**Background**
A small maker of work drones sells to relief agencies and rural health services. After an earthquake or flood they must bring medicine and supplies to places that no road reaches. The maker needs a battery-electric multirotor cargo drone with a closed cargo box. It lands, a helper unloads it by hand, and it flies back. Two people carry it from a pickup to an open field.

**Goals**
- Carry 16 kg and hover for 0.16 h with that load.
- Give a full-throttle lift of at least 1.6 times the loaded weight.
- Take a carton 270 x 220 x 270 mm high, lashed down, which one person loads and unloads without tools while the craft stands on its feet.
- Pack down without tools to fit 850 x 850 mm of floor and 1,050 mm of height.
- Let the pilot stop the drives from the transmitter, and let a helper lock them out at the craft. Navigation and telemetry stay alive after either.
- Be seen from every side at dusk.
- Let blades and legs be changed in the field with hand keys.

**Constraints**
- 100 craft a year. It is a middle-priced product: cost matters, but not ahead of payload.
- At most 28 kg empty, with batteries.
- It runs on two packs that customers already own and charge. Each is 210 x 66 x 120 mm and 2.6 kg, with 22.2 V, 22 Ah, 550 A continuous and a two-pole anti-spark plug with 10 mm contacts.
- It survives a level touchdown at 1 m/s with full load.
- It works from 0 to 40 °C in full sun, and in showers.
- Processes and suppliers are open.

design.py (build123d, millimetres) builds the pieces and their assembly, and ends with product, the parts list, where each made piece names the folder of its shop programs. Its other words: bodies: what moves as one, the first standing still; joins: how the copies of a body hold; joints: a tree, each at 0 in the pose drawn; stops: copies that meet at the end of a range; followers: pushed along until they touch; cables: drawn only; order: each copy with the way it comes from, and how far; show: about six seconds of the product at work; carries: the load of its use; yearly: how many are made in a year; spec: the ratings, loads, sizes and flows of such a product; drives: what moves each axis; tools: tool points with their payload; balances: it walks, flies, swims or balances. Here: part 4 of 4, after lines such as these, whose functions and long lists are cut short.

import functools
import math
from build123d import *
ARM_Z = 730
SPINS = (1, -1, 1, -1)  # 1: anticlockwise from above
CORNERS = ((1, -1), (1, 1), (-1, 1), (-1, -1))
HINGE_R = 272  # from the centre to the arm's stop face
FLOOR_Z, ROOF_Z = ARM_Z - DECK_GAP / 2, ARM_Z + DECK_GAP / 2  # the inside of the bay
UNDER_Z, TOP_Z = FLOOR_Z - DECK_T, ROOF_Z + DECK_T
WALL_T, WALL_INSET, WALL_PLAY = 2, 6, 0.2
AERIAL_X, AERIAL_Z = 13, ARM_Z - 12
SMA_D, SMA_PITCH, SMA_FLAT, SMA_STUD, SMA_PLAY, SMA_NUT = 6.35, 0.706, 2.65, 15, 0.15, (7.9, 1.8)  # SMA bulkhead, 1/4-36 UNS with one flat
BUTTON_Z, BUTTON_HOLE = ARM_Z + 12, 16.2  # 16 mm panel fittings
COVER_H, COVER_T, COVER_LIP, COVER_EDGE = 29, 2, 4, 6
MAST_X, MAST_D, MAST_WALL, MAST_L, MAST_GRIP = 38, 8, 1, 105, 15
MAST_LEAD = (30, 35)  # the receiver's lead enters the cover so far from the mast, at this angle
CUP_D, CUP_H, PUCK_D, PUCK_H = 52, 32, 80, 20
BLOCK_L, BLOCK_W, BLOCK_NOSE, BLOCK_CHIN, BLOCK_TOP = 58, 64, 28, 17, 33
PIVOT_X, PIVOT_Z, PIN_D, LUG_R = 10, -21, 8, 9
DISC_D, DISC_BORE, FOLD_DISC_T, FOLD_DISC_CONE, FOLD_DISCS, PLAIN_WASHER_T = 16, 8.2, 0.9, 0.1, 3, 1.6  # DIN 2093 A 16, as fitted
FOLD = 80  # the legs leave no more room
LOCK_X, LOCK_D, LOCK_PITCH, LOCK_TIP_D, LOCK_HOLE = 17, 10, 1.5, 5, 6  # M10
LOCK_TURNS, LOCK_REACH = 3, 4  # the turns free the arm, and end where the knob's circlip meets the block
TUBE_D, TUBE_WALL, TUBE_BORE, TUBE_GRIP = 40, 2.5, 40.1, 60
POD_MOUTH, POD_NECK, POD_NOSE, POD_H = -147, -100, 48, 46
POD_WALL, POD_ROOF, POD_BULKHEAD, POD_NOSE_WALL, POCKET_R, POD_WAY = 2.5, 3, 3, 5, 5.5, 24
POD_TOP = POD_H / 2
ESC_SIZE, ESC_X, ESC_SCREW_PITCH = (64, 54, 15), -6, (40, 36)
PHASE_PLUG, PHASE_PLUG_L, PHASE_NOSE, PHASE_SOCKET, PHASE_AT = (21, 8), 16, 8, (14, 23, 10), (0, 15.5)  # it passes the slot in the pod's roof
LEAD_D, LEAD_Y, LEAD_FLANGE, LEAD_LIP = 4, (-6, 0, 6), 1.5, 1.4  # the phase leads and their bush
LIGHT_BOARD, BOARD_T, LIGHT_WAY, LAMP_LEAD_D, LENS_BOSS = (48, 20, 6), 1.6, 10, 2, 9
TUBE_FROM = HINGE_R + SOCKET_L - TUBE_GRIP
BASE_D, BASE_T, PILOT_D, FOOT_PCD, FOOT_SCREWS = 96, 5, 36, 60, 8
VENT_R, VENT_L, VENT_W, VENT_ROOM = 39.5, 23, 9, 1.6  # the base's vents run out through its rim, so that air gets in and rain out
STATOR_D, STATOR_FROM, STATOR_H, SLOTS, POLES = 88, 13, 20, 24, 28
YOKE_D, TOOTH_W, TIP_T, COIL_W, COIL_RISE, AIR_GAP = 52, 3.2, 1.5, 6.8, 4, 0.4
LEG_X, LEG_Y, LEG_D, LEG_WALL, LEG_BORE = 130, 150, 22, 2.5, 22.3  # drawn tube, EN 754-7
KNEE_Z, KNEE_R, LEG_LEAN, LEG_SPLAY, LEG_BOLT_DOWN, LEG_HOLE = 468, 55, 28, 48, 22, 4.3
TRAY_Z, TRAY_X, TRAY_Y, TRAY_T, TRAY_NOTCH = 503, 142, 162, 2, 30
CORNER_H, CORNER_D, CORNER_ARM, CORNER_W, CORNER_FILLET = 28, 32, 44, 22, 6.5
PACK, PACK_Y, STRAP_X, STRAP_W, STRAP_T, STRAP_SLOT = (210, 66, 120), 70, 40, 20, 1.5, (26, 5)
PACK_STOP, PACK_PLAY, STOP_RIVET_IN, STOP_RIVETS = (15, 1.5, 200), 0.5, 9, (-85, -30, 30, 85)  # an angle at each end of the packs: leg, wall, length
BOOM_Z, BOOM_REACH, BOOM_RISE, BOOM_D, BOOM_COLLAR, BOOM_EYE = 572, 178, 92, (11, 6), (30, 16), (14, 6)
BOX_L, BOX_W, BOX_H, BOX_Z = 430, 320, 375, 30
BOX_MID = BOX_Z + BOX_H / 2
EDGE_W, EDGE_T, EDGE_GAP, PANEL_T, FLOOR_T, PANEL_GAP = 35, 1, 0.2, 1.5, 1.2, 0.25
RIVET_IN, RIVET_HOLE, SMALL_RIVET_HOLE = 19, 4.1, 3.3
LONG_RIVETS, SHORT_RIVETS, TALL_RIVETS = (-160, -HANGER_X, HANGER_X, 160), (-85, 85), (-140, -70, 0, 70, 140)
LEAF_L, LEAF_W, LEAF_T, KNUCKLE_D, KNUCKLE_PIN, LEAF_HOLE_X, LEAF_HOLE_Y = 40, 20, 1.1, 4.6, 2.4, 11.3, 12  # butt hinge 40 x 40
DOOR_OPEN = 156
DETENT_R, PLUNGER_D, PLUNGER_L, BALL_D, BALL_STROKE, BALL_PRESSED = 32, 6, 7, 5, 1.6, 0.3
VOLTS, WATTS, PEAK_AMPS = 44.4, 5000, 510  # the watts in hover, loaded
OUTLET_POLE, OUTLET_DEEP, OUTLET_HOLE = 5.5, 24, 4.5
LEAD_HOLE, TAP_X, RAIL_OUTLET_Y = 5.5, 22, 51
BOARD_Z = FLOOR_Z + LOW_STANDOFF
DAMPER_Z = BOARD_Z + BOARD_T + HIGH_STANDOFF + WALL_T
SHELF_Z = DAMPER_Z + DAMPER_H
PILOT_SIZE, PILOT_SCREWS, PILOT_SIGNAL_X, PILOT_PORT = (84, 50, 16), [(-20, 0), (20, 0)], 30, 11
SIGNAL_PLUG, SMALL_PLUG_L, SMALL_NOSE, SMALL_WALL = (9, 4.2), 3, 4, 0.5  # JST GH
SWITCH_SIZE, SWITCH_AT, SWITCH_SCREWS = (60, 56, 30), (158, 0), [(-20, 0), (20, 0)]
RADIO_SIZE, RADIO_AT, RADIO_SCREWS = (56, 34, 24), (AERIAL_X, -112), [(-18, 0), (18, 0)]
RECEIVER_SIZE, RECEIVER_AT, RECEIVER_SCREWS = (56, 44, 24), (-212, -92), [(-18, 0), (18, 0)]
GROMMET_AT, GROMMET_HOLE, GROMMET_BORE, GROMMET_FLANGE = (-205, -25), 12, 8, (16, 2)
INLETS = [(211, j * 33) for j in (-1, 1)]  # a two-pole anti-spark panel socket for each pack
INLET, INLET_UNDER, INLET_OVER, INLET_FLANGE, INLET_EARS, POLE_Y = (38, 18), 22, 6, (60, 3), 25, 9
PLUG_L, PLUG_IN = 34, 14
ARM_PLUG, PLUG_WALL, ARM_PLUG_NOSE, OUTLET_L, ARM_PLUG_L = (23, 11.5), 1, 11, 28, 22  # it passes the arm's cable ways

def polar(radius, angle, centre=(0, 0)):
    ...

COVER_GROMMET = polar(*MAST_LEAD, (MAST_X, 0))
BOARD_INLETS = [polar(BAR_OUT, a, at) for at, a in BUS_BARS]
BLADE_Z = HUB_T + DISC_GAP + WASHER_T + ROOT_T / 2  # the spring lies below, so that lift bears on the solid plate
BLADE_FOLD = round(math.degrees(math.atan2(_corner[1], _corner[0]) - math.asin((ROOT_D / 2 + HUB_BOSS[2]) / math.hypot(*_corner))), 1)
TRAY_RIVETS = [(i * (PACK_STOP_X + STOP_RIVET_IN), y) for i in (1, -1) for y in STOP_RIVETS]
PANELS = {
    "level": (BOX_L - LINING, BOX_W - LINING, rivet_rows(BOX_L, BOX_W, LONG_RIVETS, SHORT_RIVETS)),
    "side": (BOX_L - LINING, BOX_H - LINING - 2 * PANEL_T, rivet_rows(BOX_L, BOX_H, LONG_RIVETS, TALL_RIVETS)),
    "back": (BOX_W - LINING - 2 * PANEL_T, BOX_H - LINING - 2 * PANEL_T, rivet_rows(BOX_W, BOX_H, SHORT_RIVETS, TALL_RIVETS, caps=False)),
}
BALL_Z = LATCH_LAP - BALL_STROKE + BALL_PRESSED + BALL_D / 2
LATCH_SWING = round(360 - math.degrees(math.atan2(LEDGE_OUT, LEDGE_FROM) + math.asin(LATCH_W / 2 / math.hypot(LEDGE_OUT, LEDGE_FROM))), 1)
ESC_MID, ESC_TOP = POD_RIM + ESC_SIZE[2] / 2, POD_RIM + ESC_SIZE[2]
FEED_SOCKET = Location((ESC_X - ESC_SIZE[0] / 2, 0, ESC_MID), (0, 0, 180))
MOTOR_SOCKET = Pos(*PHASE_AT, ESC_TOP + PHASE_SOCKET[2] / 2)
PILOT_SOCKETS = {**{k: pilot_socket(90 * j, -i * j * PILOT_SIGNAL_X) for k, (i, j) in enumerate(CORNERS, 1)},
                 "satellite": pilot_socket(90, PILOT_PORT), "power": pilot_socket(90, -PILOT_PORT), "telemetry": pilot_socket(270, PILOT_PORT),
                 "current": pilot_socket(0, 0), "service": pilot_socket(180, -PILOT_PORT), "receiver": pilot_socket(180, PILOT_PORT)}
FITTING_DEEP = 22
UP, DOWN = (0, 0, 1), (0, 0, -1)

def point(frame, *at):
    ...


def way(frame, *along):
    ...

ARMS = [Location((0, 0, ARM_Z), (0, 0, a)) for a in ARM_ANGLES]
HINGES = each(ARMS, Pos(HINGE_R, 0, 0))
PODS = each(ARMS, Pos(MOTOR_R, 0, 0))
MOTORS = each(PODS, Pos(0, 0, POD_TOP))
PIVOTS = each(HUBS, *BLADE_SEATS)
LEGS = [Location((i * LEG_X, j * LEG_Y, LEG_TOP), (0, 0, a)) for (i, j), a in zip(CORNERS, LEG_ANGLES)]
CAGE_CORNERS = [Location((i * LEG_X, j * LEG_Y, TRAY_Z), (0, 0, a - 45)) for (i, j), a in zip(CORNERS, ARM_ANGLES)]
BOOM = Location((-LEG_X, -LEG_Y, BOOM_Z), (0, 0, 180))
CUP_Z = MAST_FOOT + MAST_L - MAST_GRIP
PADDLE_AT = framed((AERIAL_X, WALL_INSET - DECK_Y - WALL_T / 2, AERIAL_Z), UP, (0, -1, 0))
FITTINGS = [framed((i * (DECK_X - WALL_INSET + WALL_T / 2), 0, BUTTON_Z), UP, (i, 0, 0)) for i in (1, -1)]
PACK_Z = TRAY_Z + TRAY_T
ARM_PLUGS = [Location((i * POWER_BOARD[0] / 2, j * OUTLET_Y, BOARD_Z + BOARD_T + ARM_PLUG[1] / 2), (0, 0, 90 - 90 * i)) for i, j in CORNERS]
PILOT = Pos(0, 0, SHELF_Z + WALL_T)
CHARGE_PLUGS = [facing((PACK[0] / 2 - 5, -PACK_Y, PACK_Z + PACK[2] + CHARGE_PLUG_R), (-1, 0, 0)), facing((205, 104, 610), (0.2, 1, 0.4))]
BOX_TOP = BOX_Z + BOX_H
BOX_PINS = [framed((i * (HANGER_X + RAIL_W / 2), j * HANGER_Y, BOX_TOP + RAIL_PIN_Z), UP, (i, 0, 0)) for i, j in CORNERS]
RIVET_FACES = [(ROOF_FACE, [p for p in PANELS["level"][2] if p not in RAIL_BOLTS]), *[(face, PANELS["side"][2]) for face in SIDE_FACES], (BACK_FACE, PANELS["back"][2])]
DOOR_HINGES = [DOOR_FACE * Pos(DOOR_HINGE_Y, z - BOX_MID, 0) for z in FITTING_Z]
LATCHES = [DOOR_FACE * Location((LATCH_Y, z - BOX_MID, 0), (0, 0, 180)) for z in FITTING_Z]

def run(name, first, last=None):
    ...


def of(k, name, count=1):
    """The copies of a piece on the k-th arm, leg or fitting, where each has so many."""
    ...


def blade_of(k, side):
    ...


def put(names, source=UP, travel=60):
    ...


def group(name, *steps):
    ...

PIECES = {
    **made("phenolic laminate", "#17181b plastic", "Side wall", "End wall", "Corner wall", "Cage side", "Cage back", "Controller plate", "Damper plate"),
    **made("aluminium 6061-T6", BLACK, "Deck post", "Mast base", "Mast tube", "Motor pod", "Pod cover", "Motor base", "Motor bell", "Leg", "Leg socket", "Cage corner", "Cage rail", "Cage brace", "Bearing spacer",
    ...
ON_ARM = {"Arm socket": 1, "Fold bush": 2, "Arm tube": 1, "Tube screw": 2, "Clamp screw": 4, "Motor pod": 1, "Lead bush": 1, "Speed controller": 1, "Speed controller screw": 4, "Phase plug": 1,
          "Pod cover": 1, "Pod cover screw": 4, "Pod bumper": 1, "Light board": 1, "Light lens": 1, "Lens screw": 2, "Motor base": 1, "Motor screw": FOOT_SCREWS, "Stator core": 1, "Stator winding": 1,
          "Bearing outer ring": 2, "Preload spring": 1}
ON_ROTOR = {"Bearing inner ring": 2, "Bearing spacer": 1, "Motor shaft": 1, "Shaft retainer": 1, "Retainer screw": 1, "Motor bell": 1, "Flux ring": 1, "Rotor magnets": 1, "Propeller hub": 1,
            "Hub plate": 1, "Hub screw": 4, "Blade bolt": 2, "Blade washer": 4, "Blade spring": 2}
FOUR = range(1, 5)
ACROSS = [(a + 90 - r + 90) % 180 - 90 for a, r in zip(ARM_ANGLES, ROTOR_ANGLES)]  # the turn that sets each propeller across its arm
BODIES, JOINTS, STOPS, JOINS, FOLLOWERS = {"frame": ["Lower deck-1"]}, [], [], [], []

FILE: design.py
for k, hinge, motor, spin, across in zip(FOUR, HINGES, MOTORS, SPINS, ACROSS):
    BODIES[f"lock {k}"] = of(k, "Lock knob") + of(k, "Knob ring")
    BODIES[f"arm {k}"] = [c for name, count in ON_ARM.items() for c in of(k, name, count)] + of(k + 4, "Arm plug")
    BODIES[f"rotor {k}"] = [c for name, count in ON_ROTOR.items() for c in of(k, name, count)]
    JOINTS += [
        {"name": f"lock {k}", "type": "screw", "on": "frame", "moves": f"lock {k}", "at": point(hinge, LOCK_X, 0, BLOCK_TOP), "axis": UP, "pitch": LOCK_PITCH, "range": [0, 360 * LOCK_TURNS],
         "holds_by": [f"Brake tip-{k}", f"Lock knob-{k}"]},
        {"name": f"fold {k}", "type": "hinge", "on": "frame", "moves": f"arm {k}", "at": point(hinge, PIVOT_X, 0, PIVOT_Z), "axis": way(hinge, 0, 1, 0), "range": [0, FOLD],
         "after": {f"lock {k}": 360 * LOCK_TURNS, f"rotor {k}": spin * across}, "holds_by": [f"Lock knob-{k}", f"Arm socket-{k}"]},
        {"name": f"rotor {k}", "type": "hinge", "on": f"arm {k}", "moves": f"rotor {k}", "at": point(motor, 0, 0, 0), "axis": [0, 0, spin]}]
    STOPS += [{"joint": f"fold {k}", "at": at, "between": [f"Arm socket-{k}", f"Hinge block-{k}"]} for at in (0, FOLD)]
    STOPS += [{"joint": f"lock {k}", "at": 360 * LOCK_TURNS, "between": [f"Knob ring-{k}", f"Hinge block-{k}"]}]
    for side in (1, 2):
        name, n = f"blade {k}{'ab'[side - 1]}", 2 * (k - 1) + side
        BODIES[name] = [blade_of(k, side), f"Blade bush-{n}"]
        JOINTS += [{"name": name, "type": "hinge", "on": f"rotor {k}", "moves": name, "at": point(PIVOTS[n - 1], 0, 0, BLADE_Z), "axis": UP, "range": [-BLADE_FOLD, BLADE_FOLD],
                    "holds_by": [f"Blade washer-{2 * n - 1}", blade_of(k, side)]}]
        STOPS += [{"joint": name, "at": j * BLADE_FOLD, "between": [blade_of(k, side), f"Propeller hub-{k}"]} for j in (-1, 1)]
        JOINS += [[f"Fold bush-{n}", f"Arm socket-{k}", "press"], [f"Block dowel-{n}", f"Hinge block-{k}", "press"], [f"Bearing inner ring-{n}", f"Motor shaft-{k}", "press"],
                  [blade_of(k, side), f"Blade bush-{n}", "overmould"]]
    JOINS += [[f"Bearing outer ring-{2 * k - 1}", f"Motor base-{k}", "press"]]
    JOINS += [[f"{a}-{k}", f"{b}-{k}", how] for a, b, how in (
        ("Arm tube", "Arm socket", "clamp"), ("Arm tube", "Motor pod", "clamp"), ("Stator core", "Motor base", "glue"), ("Motor shaft", "Motor bell", "press"),
        ("Flux ring", "Motor bell", "glue"), ("Rotor magnets", "Flux ring", "glue"), ("Leg", "Cage corner", "clamp"), ("Foot", "Leg", "glue"), ("Pod bumper", "Pod cover", "glue"),
        ("Knob ring", "Lock knob", "snap"), ("Pin clip", "Box pin", "snap"))]
    JOINS += [[screw, f"{into}-{k}", "glue"] for into, screws in (
        ("Motor shaft", of(k, "Retainer screw")), ("Motor bell", of(k, "Hub screw", 4)), ("Propeller hub", of(k, "Blade bolt", 2)), ("Motor base", of(k, "Motor screw", FOOT_SCREWS)),
        ("Hinge block", of(k, "Block screw", 4) + of(k + 4, "Block screw", 4)), ("Hanger", of(k, "Hanger screw"))) for screw in screws]
    JOINS += [[f"Damper rubber-{k}", plate, "snap"] for plate in (f"Damper plate-{1 + (CORNERS[k - 1][1] > 0)}", "Controller plate-1")]
    JOINS += [[f"Battery strap-{k}", round_it, "tie"] for round_it in (f"Battery pack-{(k + 1) // 2}", "Battery tray-1")]  # closed by hook and loop
JOINS += [["Mast tube-1", "Mast base-1", "glue"], ["Mast tube-1", "Mast cup-1", "glue"], ["Satellite receiver-1", "Mast cup-1", "glue"], ["Aerial boom-1", "Leg-4", "clamp"],
          ["Grommet-1", "Lower deck-1", "snap"], ["Cover grommet-1", "Top cover-1", "snap"], ["Cargo strap-1", "Box floor-1", "tie"]]
WALLS = run("Side wall", 1, 2) + run("End wall", 1, 2) + run("Corner wall", 1, 4)
# bedded in sealant against rain, which also keeps the walls upright while the upper deck goes on
JOINS += [["Mast base-1", "Top cover-1", "glue"], *[[wall, "Lower deck-1", "glue"] for wall in WALLS]]
JOINS += [[f"{name}-{k}", "Power board-1", "solder"] for name in ("Board outlet", "Bus bar") for k in FOUR]
# sprung contacts hold each plug, and it pulls out by hand
JOINS += [[f"Battery plug-{k}", f"Battery socket-{k}", "press"] for k in (1, 2)] + [[f"Arm plug-{k}", f"Board outlet-{k}", "press"] for k in FOUR]
JOINS += [[plug, f"Speed controller-{k}", "press"] for k in FOUR for plug in (f"Arm plug-{k + 4}", f"Phase plug-{k}")]
JOINS += [[plug, "Flight controller-1", "press"] for plug in run("Signal plug", 1, len(PILOT_SOCKETS))]
BODIES["door"] = ["Door-1", *run("Moving leaf", 1, 2), *run("Door rivet", 1, 4), *run("Door keeper", 1, 2), *run("Keeper rivet", 1, 4)]
for k, latch in enumerate(LATCHES, 1):
    BODIES[f"latch {k}"], BODIES[f"detent {k}"] = of(k, "Door latch") + of(k, "Detent sleeve"), of(k, "Detent ball")
    JOINTS += [{"name": f"latch {k}", "type": "hinge", "on": "frame", "moves": f"latch {k}", "at": point(latch, 0, 0, 0), "axis": [-1, 0, 0], "range": [0, LATCH_SWING],
                "holds_by": [f"Latch spring-{k}", f"Door latch-{k}"]},
               {"name": f"detent {k}", "type": "slide", "on": f"latch {k}", "moves": f"detent {k}", "at": point(latch, DETENT_R, 0, BALL_Z), "axis": [1, 0, 0],
                "range": [-BALL_PRESSED, BALL_STROKE - BALL_PRESSED]}]
    STOPS += [{"joint": f"latch {k}", "at": at, "between": [f"Door latch-{k}", f"Door keeper-{k}"]} for at in (0, LATCH_SWING)]
    FOLLOWERS += [{"joint": f"detent {k}", "between": [f"Detent ball-{k}", f"Door keeper-{k}"], "toward": -1}]
    JOINS += [[f"Detent sleeve-{k}", f"Door latch-{k}", "glue"], [f"Latch nut-{k}", "Latch post-1", "press"]]
JOINTS += [{"name": "door", "type": "hinge", "on": "frame", "moves": "door", "at": point(DOOR_HINGES[0], 0, 0, KNUCKLE_D / 2), "axis": DOWN, "range": [0, DOOR_OPEN],
            "after": {"latch 1": 90, "latch 2": 90}, "holds_by": ["Door latch-1", "Door keeper-1"]}]
STOPS += [{"joint": "door", "at": DOOR_OPEN, "between": ["Door-1", "Leg-1"]}]


def arm_steps(k):
    """Motor, pod and arm of one corner, built on the bench. The loom is drawn through the open pod, and its plugs are made before the cover closes.
    The lamp's lead, soldered to its board, is drawn inward with the loom and pinned into the inner plug."""
    out, side = way(ARMS[k - 1], 1, 0, 0), way(ARMS[k - 1], 0, 1, 0)
    inward, other = [-v for v in out], [-v for v in side]
    a, b = 2 * k - 1, 2 * k
    return [
        group(f"bell {k}", of(k, "Motor bell"), put(of(k, "Motor shaft")), put(of(k, "Flux ring"), DOWN), put(of(k, "Rotor magnets"), DOWN)),
        group(f"motor {k}", of(k, "Motor base"), put([f"Bearing outer ring-{a}", f"Bearing inner ring-{a}"], DOWN), put(of(k, "Bearing spacer")), put(of(k, "Preload spring")),
              put([f"Bearing outer ring-{b}", f"Bearing inner ring-{b}"]), put(of(k, "Stator core") + of(k, "Stator winding")), put(f"@bell {k}"), put(of(k, "Shaft retainer"), DOWN), put(of(k, "Retainer screw"), DOWN)),
        group(f"pod {k}", of(k, "Motor pod"), put(f"@motor {k}"), put(of(k, "Motor screw", FOOT_SCREWS), DOWN), put(of(k, "Lead bush"), DOWN),
              put(of(k, "Light board"), out), put(of(k, "Light lens"), out), put(of(k, "Lens screw", 2), out)),
        group(f"cooler {k}", of(k, "Pod cover"), put(of(k, "Speed controller")), put(of(k, "Speed controller screw", 4), DOWN), put(of(k, "Pod bumper"), DOWN),
              put(of(k + 4, "Arm plug"), inward), put(of(k, "Phase plug"), out)),
        group(f"socket {k}", of(k, "Arm socket"), put(f"Fold bush-{a}", side), put(f"Fold bush-{b}", other)),
        group(f"arm {k}", of(k, "Hinge block"), put(of(k, "Block dowel", 2), DOWN), put(of(k, "Lock knob")), put(of(k, "Knob ring"), DOWN), put(of(k, "Lock brake") + of(k, "Brake tip"), out),
              put(f"@socket {k}", DOWN, 70), put(of(k, "Hinge pin"), side, 90), *[put(c, other) for c in of(k, "Spring seat") + of(k, "Fold spring", FOLD_DISCS) + of(k, "Pin washer") + of(k, "Pin nut")],
              put(of(k, "Arm tube"), out, 80), put(f"Tube screw-{a}", DOWN), put(f"@pod {k}", out, 80), put(f"Tube screw-{b}", side),
              put(of(k, "Clamp screw", 4)[:2], side), put(of(k, "Clamp screw", 4)[2:]), put(f"@cooler {k}", DOWN), put(of(k, "Pod cover screw", 4), DOWN)),
        put(f"@arm {k}", UP, 120)]


def propeller_steps(k):
    washers, blades = of(k, "Blade washer", 4), [blade_of(k, side) for side in (1, 2)]
    return [*[group(name, [bush], put(name)) for name, bush in zip(blades, of(k, "Blade bush", 2))],  # moulded over its bush
            group(f"propeller {k}", of(k, "Propeller hub"), put(of(k, "Blade spring", 2)), put(washers[0::2]), *[put(f"@{name}") for name in blades], put(washers[1::2]), put(of(k, "Hub plate")),
                  put(of(k, "Blade bolt", 2))), put(f"@propeller {k}"), put(of(k, "Hub screw", 4))]


def leg_steps(k):
    leg = LEGS[k - 1]
    return [put(of(k, "Leg"), DOWN, 240), put(of(k, "Foot"), way(leg, polar(1, LEG_LEAN - 90)[0], 0, polar(1, LEG_LEAN - 90)[1]))]


def rivet_steps():
    steps, first = [put(run("Floor rivet", 1, len(PANELS["level"][2])), DOWN, 20)], 1
    for face, holes in RIVET_FACES:
        steps.append(put(run("Box rivet", first, first + len(holes) - 1), way(face, 0, 0, 1), 20))
        first += len(holes)
    return steps


EAST, WEST, NORTH, SOUTH = (1, 0, 0), (-1, 0, 0), (0, 1, 0), (0, -1, 0)
ORDER = [
    {"put": ["Lower deck-1"]}, put(run("Deck post", 1, 8)), put(run("Post screw", 1, 8), DOWN), put(run("Leg socket", 1, 4), DOWN), put(run("Leg socket screw", 1, 12)), put("Grommet-1"),
    put(run("Battery socket", 1, 2), DOWN), put(run("Socket screw", 1, 4), DOWN), put(run("Socket nut", 1, 4)),
    group("board", ["Power board-1"], put(run("Board outlet", 1, 4)), put(run("Bus bar", 1, 4), DOWN)),
    put(run("Board standoff", 1, 4)), put(run("Board screw", 1, 4), DOWN), put("@board"), put(run("Tall standoff", 1, 4)), put(run("Damper plate", 1, 2)), put(run("Board screw", 5, 8)), put(run("Damper rubber", 1, 4)),
    group("controller", ["Controller plate-1"], put("Flight controller-1"), put(run("Controller screw", 1, 2), DOWN)), put("@controller"),
    put(["Motor switch-1", "Telemetry radio-1"]), put(run("Unit screw", 1, 4), DOWN), put("Control receiver-1", DOWN), put(run("Unit screw", 5, 6)),
    *[step for k in FOUR for step in arm_steps(k)], put(run("Block screw", 1, 16), DOWN), *[put(of(k, "Arm plug"), way(plug, 1, 0, 0), 15) for k, plug in zip(FOUR, ARM_PLUGS)],
    put(WALLS[:4], UP, 80), put(WALLS[4:], UP, 80),
    put("Stop button-1", EAST), put("Service socket-1", WEST), {"put": ["Panel nut-1"], "path": [[-24, 0, 0], [0, 0, 60]]}, {"put": ["Panel nut-2"], "path": [[24, 0, 0], [0, 0, 60]]},
    put("Telemetry aerial-1", SOUTH), {"put": ["Aerial nut-1"], "path": [[0, 16, 0], [0, 0, 70]]},
    put("Upper deck-1"), put(run("Block screw", 17, 32)), put(run("Post screw", 9, 12)),
    *[put(f"Signal plug-{n}", way(socket, 1, 0, 0), 10) for n, socket in enumerate(PILOT_SOCKETS.values(), 1)],
    group("cover", ["Top cover-1"], put("Mast base-1"), put(run("Mast screw", 1, 3), DOWN), put("Cover grommet-1"), put("Mast tube-1"), put("Mast cup-1"), put("Satellite receiver-1")),
    put("Cover gasket-1", UP, 100), put("@cover"), put(run("Cover screw", 1, 4)),
    group("far rail", ["Cage rail-2"], put("Cage corner-2", EAST), put("Cage corner-3", WEST)),
    group("cage", ["Cage rail-1"], put("Cage corner-1", EAST), put("Cage corner-4", WEST), put(run("Cage brace", 1, 2), NORTH), put("@far rail", NORTH), put("Battery tray-1"),
          put(run("Tray bolt", 1, 8)), put(run("Tray nut", 1, 8), DOWN), put(run("Pack stop", 1, 2)), put(run("Stop rivet", 1, len(TRAY_RIVETS)), DOWN),
          put(run("Hanger", 1, 4), DOWN), put(run("Hanger washer", 1, 4)), put(run("Hanger screw", 1, 4)), *leg_steps(4),
          put("Aerial boom-1", UP, 150), put("Whip aerial-1", DOWN), put("Aerial nut-2"), put(run("Cage side", 1, 2) + ["Cage back-1"], UP, 200)),
    # The cage's plates set its height, and the bolt in its socket sets each leg; only then are the clamps drawn shut
    put("@cage", DOWN), *[step for k in (1, 2, 3) for step in leg_steps(k)],
    *[put(of(k, name), way(LEGS[k - 1], 0, j, 0), 45) for k in FOUR for name, j in (("Leg bolt", 1), ("Leg nut", -1))],
    *[put(of(k, "Corner screw"), way(CAGE_CORNERS[k - 1], -1, 1, 0), 30) for k in FOUR], put("Boom screw-1", SOUTH, 30), put("Boom nut-1", NORTH, 30),
    group("door", ["Door-1"], *[put(of(k, "Fixed leaf") + of(k, "Moving leaf"), WEST) for k in (1, 2)], put(run("Door rivet", 1, 4), EAST), put(run("Door keeper", 1, 2), EAST), put(run("Keeper rivet", 1, 4), EAST)),
    group("post", ["Latch post-1"], put(run("Latch nut", 1, 2), WEST)),
    *[group(f"latch {k}", of(k, "Door latch"), put(of(k, "Detent sleeve") + of(k, "Detent ball"), WEST)) for k in (1, 2)],
    group("box", ["Box floor-1"], put(run("Long edging", 1, 2), DOWN), put(["Short edging-1", "Door sill-1"], DOWN), put(run("Box side", 1, 2)), put("Box back-1"), put(run("Tall edging", 1, 2), WEST),
          put("Hinge post-1", EAST), put("@post", EAST), put("Box roof-1"), put(run("Long edging", 3, 4)), put(["Short edging-2", "Door sill-2"]),
          put(run("Box corner", 1, 4), DOWN), put(run("Box corner", 5, 8)), *rivet_steps(), put(run("Box rail", 1, 2)), put(run("Rail bolt", 1, 4)),
          *[{"put": [f"{name}-{n}" for n in pair], "path": [[0, 0, -60], [0, -60 * j, 0], [BOX_L, 0, 0]]} for name in ("Rail washer", "Rail nut") for pair, j in (((1, 4), -1), ((2, 3), 1))],
          {"put": ["Cargo strap-1"], "in_place": "threaded"}, put("@door", EAST), put(run("Post rivet", 1, 4), EAST), put("@latch 1", EAST), put("@latch 2", EAST),
          *[put(run(name, 1, 2), EAST) for name in ("Latch spring", "Latch bush", "Latch screw")]),
    {"put": ["@box"], "path": [[0, 0, -20], [600, 0, 0]]},
    *[step for k, pin in zip(FOUR, BOX_PINS) for step in (put(of(k, "Box pin"), way(pin, 0, 0, 1), 30), put(of(k, "Clip washer"), way(pin, 0, 0, -1), 20), put(of(k, "Pin clip"), way(pin, -1, 0, 0), 25))],
    {"put": run("Battery pack", 1, 2), "path": [[0, 0, PACK_STOP[0] + 2], [280, 0, 0]]}, {"put": run("Battery strap", 1, 4), "in_place": "wound"},
    put(run("Battery plug", 1, 2), DOWN, 30), put(run("Charge plug", 1, 2), EAST, 200),
    *[step for k in FOUR for step in propeller_steps(k)]]


def cable(d, colour, *stations, sheath="rubber"):
    """Stations: a body, a frame, and a point and a direction in that frame."""
    return {"d": d, "finish": f"{colour} {sheath}", "through": [[body, point(frame, *at), way(frame, *along)] for body, frame, at, along in stations]}


def fixed(at, along):
    return ("frame", Location(), at, along)


def from_pilot(socket):
    return ("frame", PILOT * PILOT_SOCKETS[socket], (SMALL_PLUG_L, 0, 0), EAST)


def along_arm(k, y, z):
    """From the slack in the bay through the fold and the smooth bore of the tube to the plug in the pod."""
    arm, pod, body = ARMS[k - 1], PODS[k - 1], f"arm {k}"
    return [("frame", arm, (HINGE_R - BLOCK_L - 8, y, z), EAST), ("frame", arm, (HINGE_R - 16, y, z), EAST), (body, arm, (HINGE_R + 22, y, z), EAST), (body, arm, (TUBE_FROM + TUBE_GRIP, y, z), EAST),
            (body, pod, (POD_MOUTH, y, ESC_MID), EAST), (body, pod * FEED_SOCKET, (ARM_PLUG_L, -y, 0), WEST)]


def phase_lead(k, y):
    """Its loop over the speed controller lets the cover down far enough to pull the plug."""
    level, end, lane = MOTOR_SOCKET.position.Z, PHASE_AT[0] + PHASE_PLUG_L, y - PHASE_AT[1] - 5
    bend = (PHASE_AT[1] - y - lane) / 2
    return cable(LEAD_D, "black", *[(f"arm {k}", PODS[k - 1], at, along) for at, along in (
        ((-VENT_R, y, POD_TOP + STATOR_FROM - COIL_RISE), DOWN), ((-VENT_R, y, POD_TOP - POD_ROOF), DOWN), ((12 - VENT_R, y - 3, level), (1, -0.4, 0)), ((end - 6, lane, level), EAST),
        ((end + bend, lane + bend, level), NORTH), ((end, PHASE_AT[1] - y, level), WEST))])


def arm_cables(k):
    (i, j), arm = CORNERS[k - 1], ARMS[k - 1]
    side = i * j
    # the bow in the bay holds 50 mm of slack, of which the fold takes 35
    bow = lambda n, drop=0: [("frame", ARM_PLUGS[k - 1], (ARM_PLUG_L, n * OUTLET_POLE, -drop / 2), EAST), ("frame", arm, (140, n * 4 - side * 82, 20 - drop), EAST),
                             ("frame", arm, (170 - side * n * 4, -side * 42, 12 - drop), (0.1, side, 0))]
    over_esc = ESC_TOP + 1.5  # the lamp's lead passes between the speed controller and the phase leads
    return [
        *[cable(6, colour, *bow(n), *along_arm(k, n * OUTLET_POLE, 4)) for n, colour in ((1, "red"), (-1, "black"))],
        cable(3, "white", from_pilot(k), fixed((i * PILOT_SIGNAL_X, j * 58, PILOT_Z + 7), (0, j, -0.2)), fixed((i * PILOT_SIGNAL_X, j * 84, ROOF_Z - 10), (0, j, -0.8)),
              ("frame", arm, (130, side * 62, 12), EAST), ("frame", arm, (174, side * 32, 2), (0.4, -side, -0.3)), *along_arm(k, 0, -6)),
        cable(LAMP_LEAD_D, "black", *bow(0, 6), *along_arm(k, 0, -1)[:-2], *[(f"arm {k}", PODS[k - 1], at, EAST) for at in (
            (POD_MOUTH, 0, over_esc), (ESC_X + ESC_SIZE[0] / 2, 0, over_esc), (POD_NOSE - POD_NOSE_WALL, 0, 0), (POD_NOSE, 0, 0))]),
        *[phase_lead(k, y) for y in LEAD_Y]]


def battery_cables(j, colour):
    """One pack's leads, and one pole from its socket through the switch to that pole's two bus bars."""
    (x, y), end, west = INLETS[j > 0], PACK[0] / 2, SWITCH_AT[0] - SWITCH_SIZE[0] / 2
    terminal, lane, (near, far) = FLOOR_Z + 24, BOARD_TOP + 23, BOARD_INLETS[j < 0::2]
    return [
        *[cable(8, core, fixed((end, j * PACK_Y + n * POLE_Y, PACK_Z + 75), EAST), fixed((x, y + n * POLE_Y, UNDER_Z - INLET_UNDER - PLUG_L), UP)) for n, core in ((1, "red"), (-1, "black"))],
        *[cable(3, core, fixed((end, j * PACK_Y + across, PACK_Z + 103 + up), EAST), *[fixed((end + 13 - up, j * PACK_Y + across, PACK_Z + 115), UP)] * (j < 0), ("frame", CHARGE_PLUGS[j > 0], (up, across, 0), UP))
          for core, across, up in (("red", 1.8, -1), ("black", -1.8, -1), ("white", 0, 2))],
        cable(8, colour, fixed((x, y + j * POLE_Y, FLOOR_Z + INLET_OVER), UP), fixed((SWITCH_AT[0] + SWITCH_SIZE[0] / 2, j * 19, terminal), (-1, -0.6 * j, 0))),
        cable(7, colour, fixed((west, j * 6, terminal), WEST), fixed((near[0] + 22, j * 6, lane), WEST), fixed((*near, BOARD_TOP), DOWN)),
        cable(7, colour, fixed((west, j * 16, terminal), WEST), fixed((80, j * 16, lane), WEST), fixed((far[0] + 34, j * 16, lane), WEST), fixed((*far, BOARD_TOP), DOWN))]


# Rails. Motor rail: two packs in series, 44.4 V (50.4 full): 113 A in hover, 325 A at full throttle, 510 A at the drives' peak. A fuse in each pack, 4 AWG leads and anti-spark plugs to the motor switch;
#   from there two 6 AWG leads a pole to the power board's bus bars. The switch pre-charges the rail's capacitors before it closes; a stop opens that path too.
#   Rotors 1 to 4, 127 A peak each: from an outlet of the board by 8 AWG wires through the arm to a plug on the speed controller, then three phase leads; the signal lead comes from the flight controller.
# Avionics rail: 44.4 V, 1 A, from the switch's fused tap, which stays live, to the board's regulators and its divider, by which the flight controller reads the packs' voltage.
#   5 V, 3 A: flight controller, and through it the satellite receiver, control receiver and service socket. 12 V, 1 A: telemetry radio, and the four lamps, 60 mA each,
#   through a resettable fuse apiece and the signal pins of the board's outlets. The switch's current signal goes to the flight controller.
# Stop: the motor switch closes only while the latching button is out and the control receiver's stop output allows it; either cuts all four drives. The pilot arms and stops from the transmitter,
#   well clear of the rotors; that output holds its state if the link is lost. The button, with two contacts in parallel, locks the drives out while hands are at the craft.
# Charging: each pack has its own capped plug, with both poles and a balance lead, and is charged off the craft.
PILOT_Z, BOARD_TOP = SHELF_Z + WALL_T, BOARD_Z + BOARD_T
MAST_SIDE = lambda out, z: (*polar(out, MAST_LEAD[1], (MAST_X, 0)), TOP_Z + COVER_H + z)
CABLES = [
    *[c for k in FOUR for c in arm_cables(k)], *battery_cables(-1, "black"), *battery_cables(1, "red"),
    cable(8, "red", fixed((INLETS[0][0], INLETS[0][1] + POLE_Y, FLOOR_Z + INLET_OVER), UP), fixed((INLETS[0][0], 0, FLOOR_Z + 30), NORTH), fixed((INLETS[1][0], INLETS[1][1] - POLE_Y, FLOOR_Z + INLET_OVER), DOWN)),  # the series link
    cable(3, "red", fixed((SWITCH_AT[0] - SWITCH_SIZE[0] / 2, 0, FLOOR_Z + 8), WEST), fixed((85, 0, BOARD_TOP + 9), (-1, 0, 0.6)), fixed((45, 0, BOARD_TOP + 24), WEST), fixed((TAP_X, 0, BOARD_TOP + 6), DOWN)),
    cable(3, "black", ("frame", FITTINGS[0], (0, 0, -FITTING_DEEP), DOWN), fixed((SWITCH_AT[0] + 22, 0, FLOOR_Z + SWITCH_SIZE[2]), DOWN)),

    cable(3, "white", fixed((RECEIVER_AT[0] + 12, RECEIVER_AT[1] + RECEIVER_SIZE[1] / 2, UNDER_Z - 18), NORTH), fixed((GROMMET_AT[0] + 1.8, GROMMET_AT[1], UNDER_Z - 3), UP),
          fixed((GROMMET_AT[0] + 1.8, GROMMET_AT[1], FLOOR_Z + 3), UP), fixed((-180, -36, FLOOR_Z + 16), (1, -0.7, 0)), fixed((-100, -72, FLOOR_Z + 2), EAST), fixed((110, -72, FLOOR_Z + 2), EAST),
          fixed((SWITCH_AT[0], -SWITCH_SIZE[1] / 2, FLOOR_Z + 8), NORTH)),  # the remote stop
    cable(3, "white", from_pilot("current"), fixed((62, 0, ROOF_Z + 2), (1, 0, -1)), fixed((90, 0, ROOF_Z - 8), EAST), fixed((SWITCH_AT[0] - 22, 0, FLOOR_Z + SWITCH_SIZE[2]), DOWN)),
    cable(3, "red", from_pilot("power"), fixed((PILOT_PORT, 60, PILOT_Z + 8), NORTH), fixed((8, 78, DAMPER_Z + 8), DOWN), fixed((2, 62, BOARD_TOP + 17), SOUTH), fixed((0, RAIL_OUTLET_Y, BOARD_TOP + 6), DOWN)),
    cable(3, "red", fixed((0, -RAIL_OUTLET_Y, BOARD_TOP + 6), UP), fixed((0, -66, BOARD_TOP + 18), SOUTH), fixed((0, RADIO_AT[1] + RADIO_SIZE[1] / 2, FLOOR_Z + 18), SOUTH)),
    cable(3, "white", from_pilot("telemetry"), fixed((PILOT_PORT, -58, PILOT_Z + 7), (0, -1, -0.2)), fixed((AERIAL_X, -84, ROOF_Z - 8), (0, -1, -0.6)), fixed((AERIAL_X, RADIO_AT[1], FLOOR_Z + RADIO_SIZE[2]), DOWN)),
    cable(3, "black", fixed((AERIAL_X, RADIO_AT[1] - RADIO_SIZE[1] / 2, AERIAL_Z), SOUTH), ("frame", PADDLE_AT, (0, 0, -SMA_STUD), UP)),
    # the satellite receiver's lead runs down the mast; its loop under the cover lets the cover lift 200 mm
    cable(LEAD_D, "black", from_pilot("satellite"), fixed((-14, 42, PILOT_Z + 10), (-0.4, 1, 0.3)), fixed((-42, 54, PILOT_Z + 17), WEST), fixed((-66, 76, PILOT_Z + 17), NORTH), fixed((-40, 102, PILOT_Z + 17), EAST),
          fixed((35, 102, PILOT_Z + 17), EAST), fixed((COVER_GROMMET[0], 45, PILOT_Z + 12), SOUTH), fixed(MAST_SIDE(MAST_LEAD[0], -5), UP), fixed(MAST_SIDE(MAST_LEAD[0], 3), UP),
          fixed(MAST_SIDE((MAST_D + LEAD_D) / 2 + 0.5, 45), UP), fixed(MAST_SIDE((MAST_D + LEAD_D) / 2 + 0.5, CUP_Z - 22), UP), fixed(MAST_SIDE(CUP_D / 2 + 3, CUP_Z + CUP_H), UP)),
    cable(3, "black", from_pilot("service"), fixed((-62, PILOT_PORT, ROOF_Z + 2), (-1, 0, -1)), fixed((-110, 4, BUTTON_Z), WEST), ("frame", FITTINGS[1], (0, 0, -FITTING_DEEP), UP)),
    cable(3, "white", from_pilot("receiver"), fixed((-62, -PILOT_PORT, ROOF_Z + 2), (-1, 0, -1)), fixed((-150, -20, ARM_Z + 4), WEST), fixed((GROMMET_AT[0] - 1.8, GROMMET_AT[1], FLOOR_Z + 3), DOWN),
          fixed((GROMMET_AT[0] - 1.8, GROMMET_AT[1], UNDER_Z - 3), DOWN), fixed((RECEIVER_AT[0] + 4, RECEIVER_AT[1] + RECEIVER_SIZE[1] / 2, UNDER_Z - 18), SOUTH)),
    cable(3, "black", fixed((RECEIVER_AT[0] - 10, RECEIVER_AT[1] - RECEIVER_SIZE[1] / 2, UNDER_Z - 16), SOUTH), ("frame", BOOM, (BOOM_REACH - 45, -9, BOOM_RISE - 6), (1, 0.2, 0)),
          ("frame", BOOM, (BOOM_REACH - 14, 0, BOOM_RISE + 21), (1, 0, 0.3)), ("frame", BOOM, (BOOM_REACH, 0, BOOM_RISE - BOOM_EYE[1] + SMA_STUD), DOWN)),
    *[cable(7, "black", fixed((i * (LEG_X + 8), j * (LEG_Y - 28), TRAY_Z - CORNER_H), (i, 0.6 * j, -1.5)), fixed((i * (BOX_L / 2 - 36), j * (BOX_W / 2 + 6), BOX_TOP + 4), (0.4 * i, 0.15 * j, -1)),
            fixed((i * (BOX_L / 2 - RIVET_IN), j * (BOX_W / 2 + 5), BOX_MID + TALL_RIVETS[-1]), (0.3 * i, 0, -1)), sheath="fabric") for i, j in CORNERS]]

PAYLOAD = 16
spun = lambda turns: {f"rotor {k}": 360 * turns + spin * across for k, spin, across in zip(FOUR, SPINS, ACROSS)}
product = {
    "name": "Cargo quadcopter", "yearly": 100, "balances": True,
    "pieces": PIECES, "bodies": BODIES, "joins": JOINS, "joints": JOINTS, "stops": STOPS, "followers": FOLLOWERS,
    "drives": [{"joint": f"rotor {k}", "by": [f"Stator core-{k}", f"Rotor magnets-{k}"], "rated": 4.4, "peak": 11, "speed": 24000} for k in FOUR],
    "tools": [{"on": "Box floor-1", "at": [0, 0, BOX_Z + EDGE_T + FLOOR_T], "payload_kg": PAYLOAD}],
    "carries": [{"on": ["Box floor-1"], "newtons": round(9.81 * PAYLOAD)}],
    "cables": CABLES, "order": ORDER,
    "show": [{"light": True, "seconds": 0.2}, {"move": spun(5), "seconds": 3},
             {"move": {"latch 1": 90, "latch 2": 90}, "seconds": 0.4}, {"move": {"door": 110}, "seconds": 0.8}, {"move": {"door": 0}, "seconds": 0.6}, {"move": {"latch 1": 0, "latch 2": 0}, "seconds": 0.3},
             {"move": {f"lock {k}": 360 * LOCK_TURNS for k in FOUR}, "seconds": 0.4}, {"move": {f"fold {k}": FOLD - 2 for k in FOUR}, "seconds": 1.2}],
    "spec": {"grams": 21700,
             "volts": VOLTS, "watts": WATTS, "run_hours": 0.16,
             "loads": [{"on": f"Motor base-{k}", "newtons": 260, "way": UP, "at": point(motor, 0, 0, 0)} for k, motor in zip(FOUR, MOTORS)]},
}
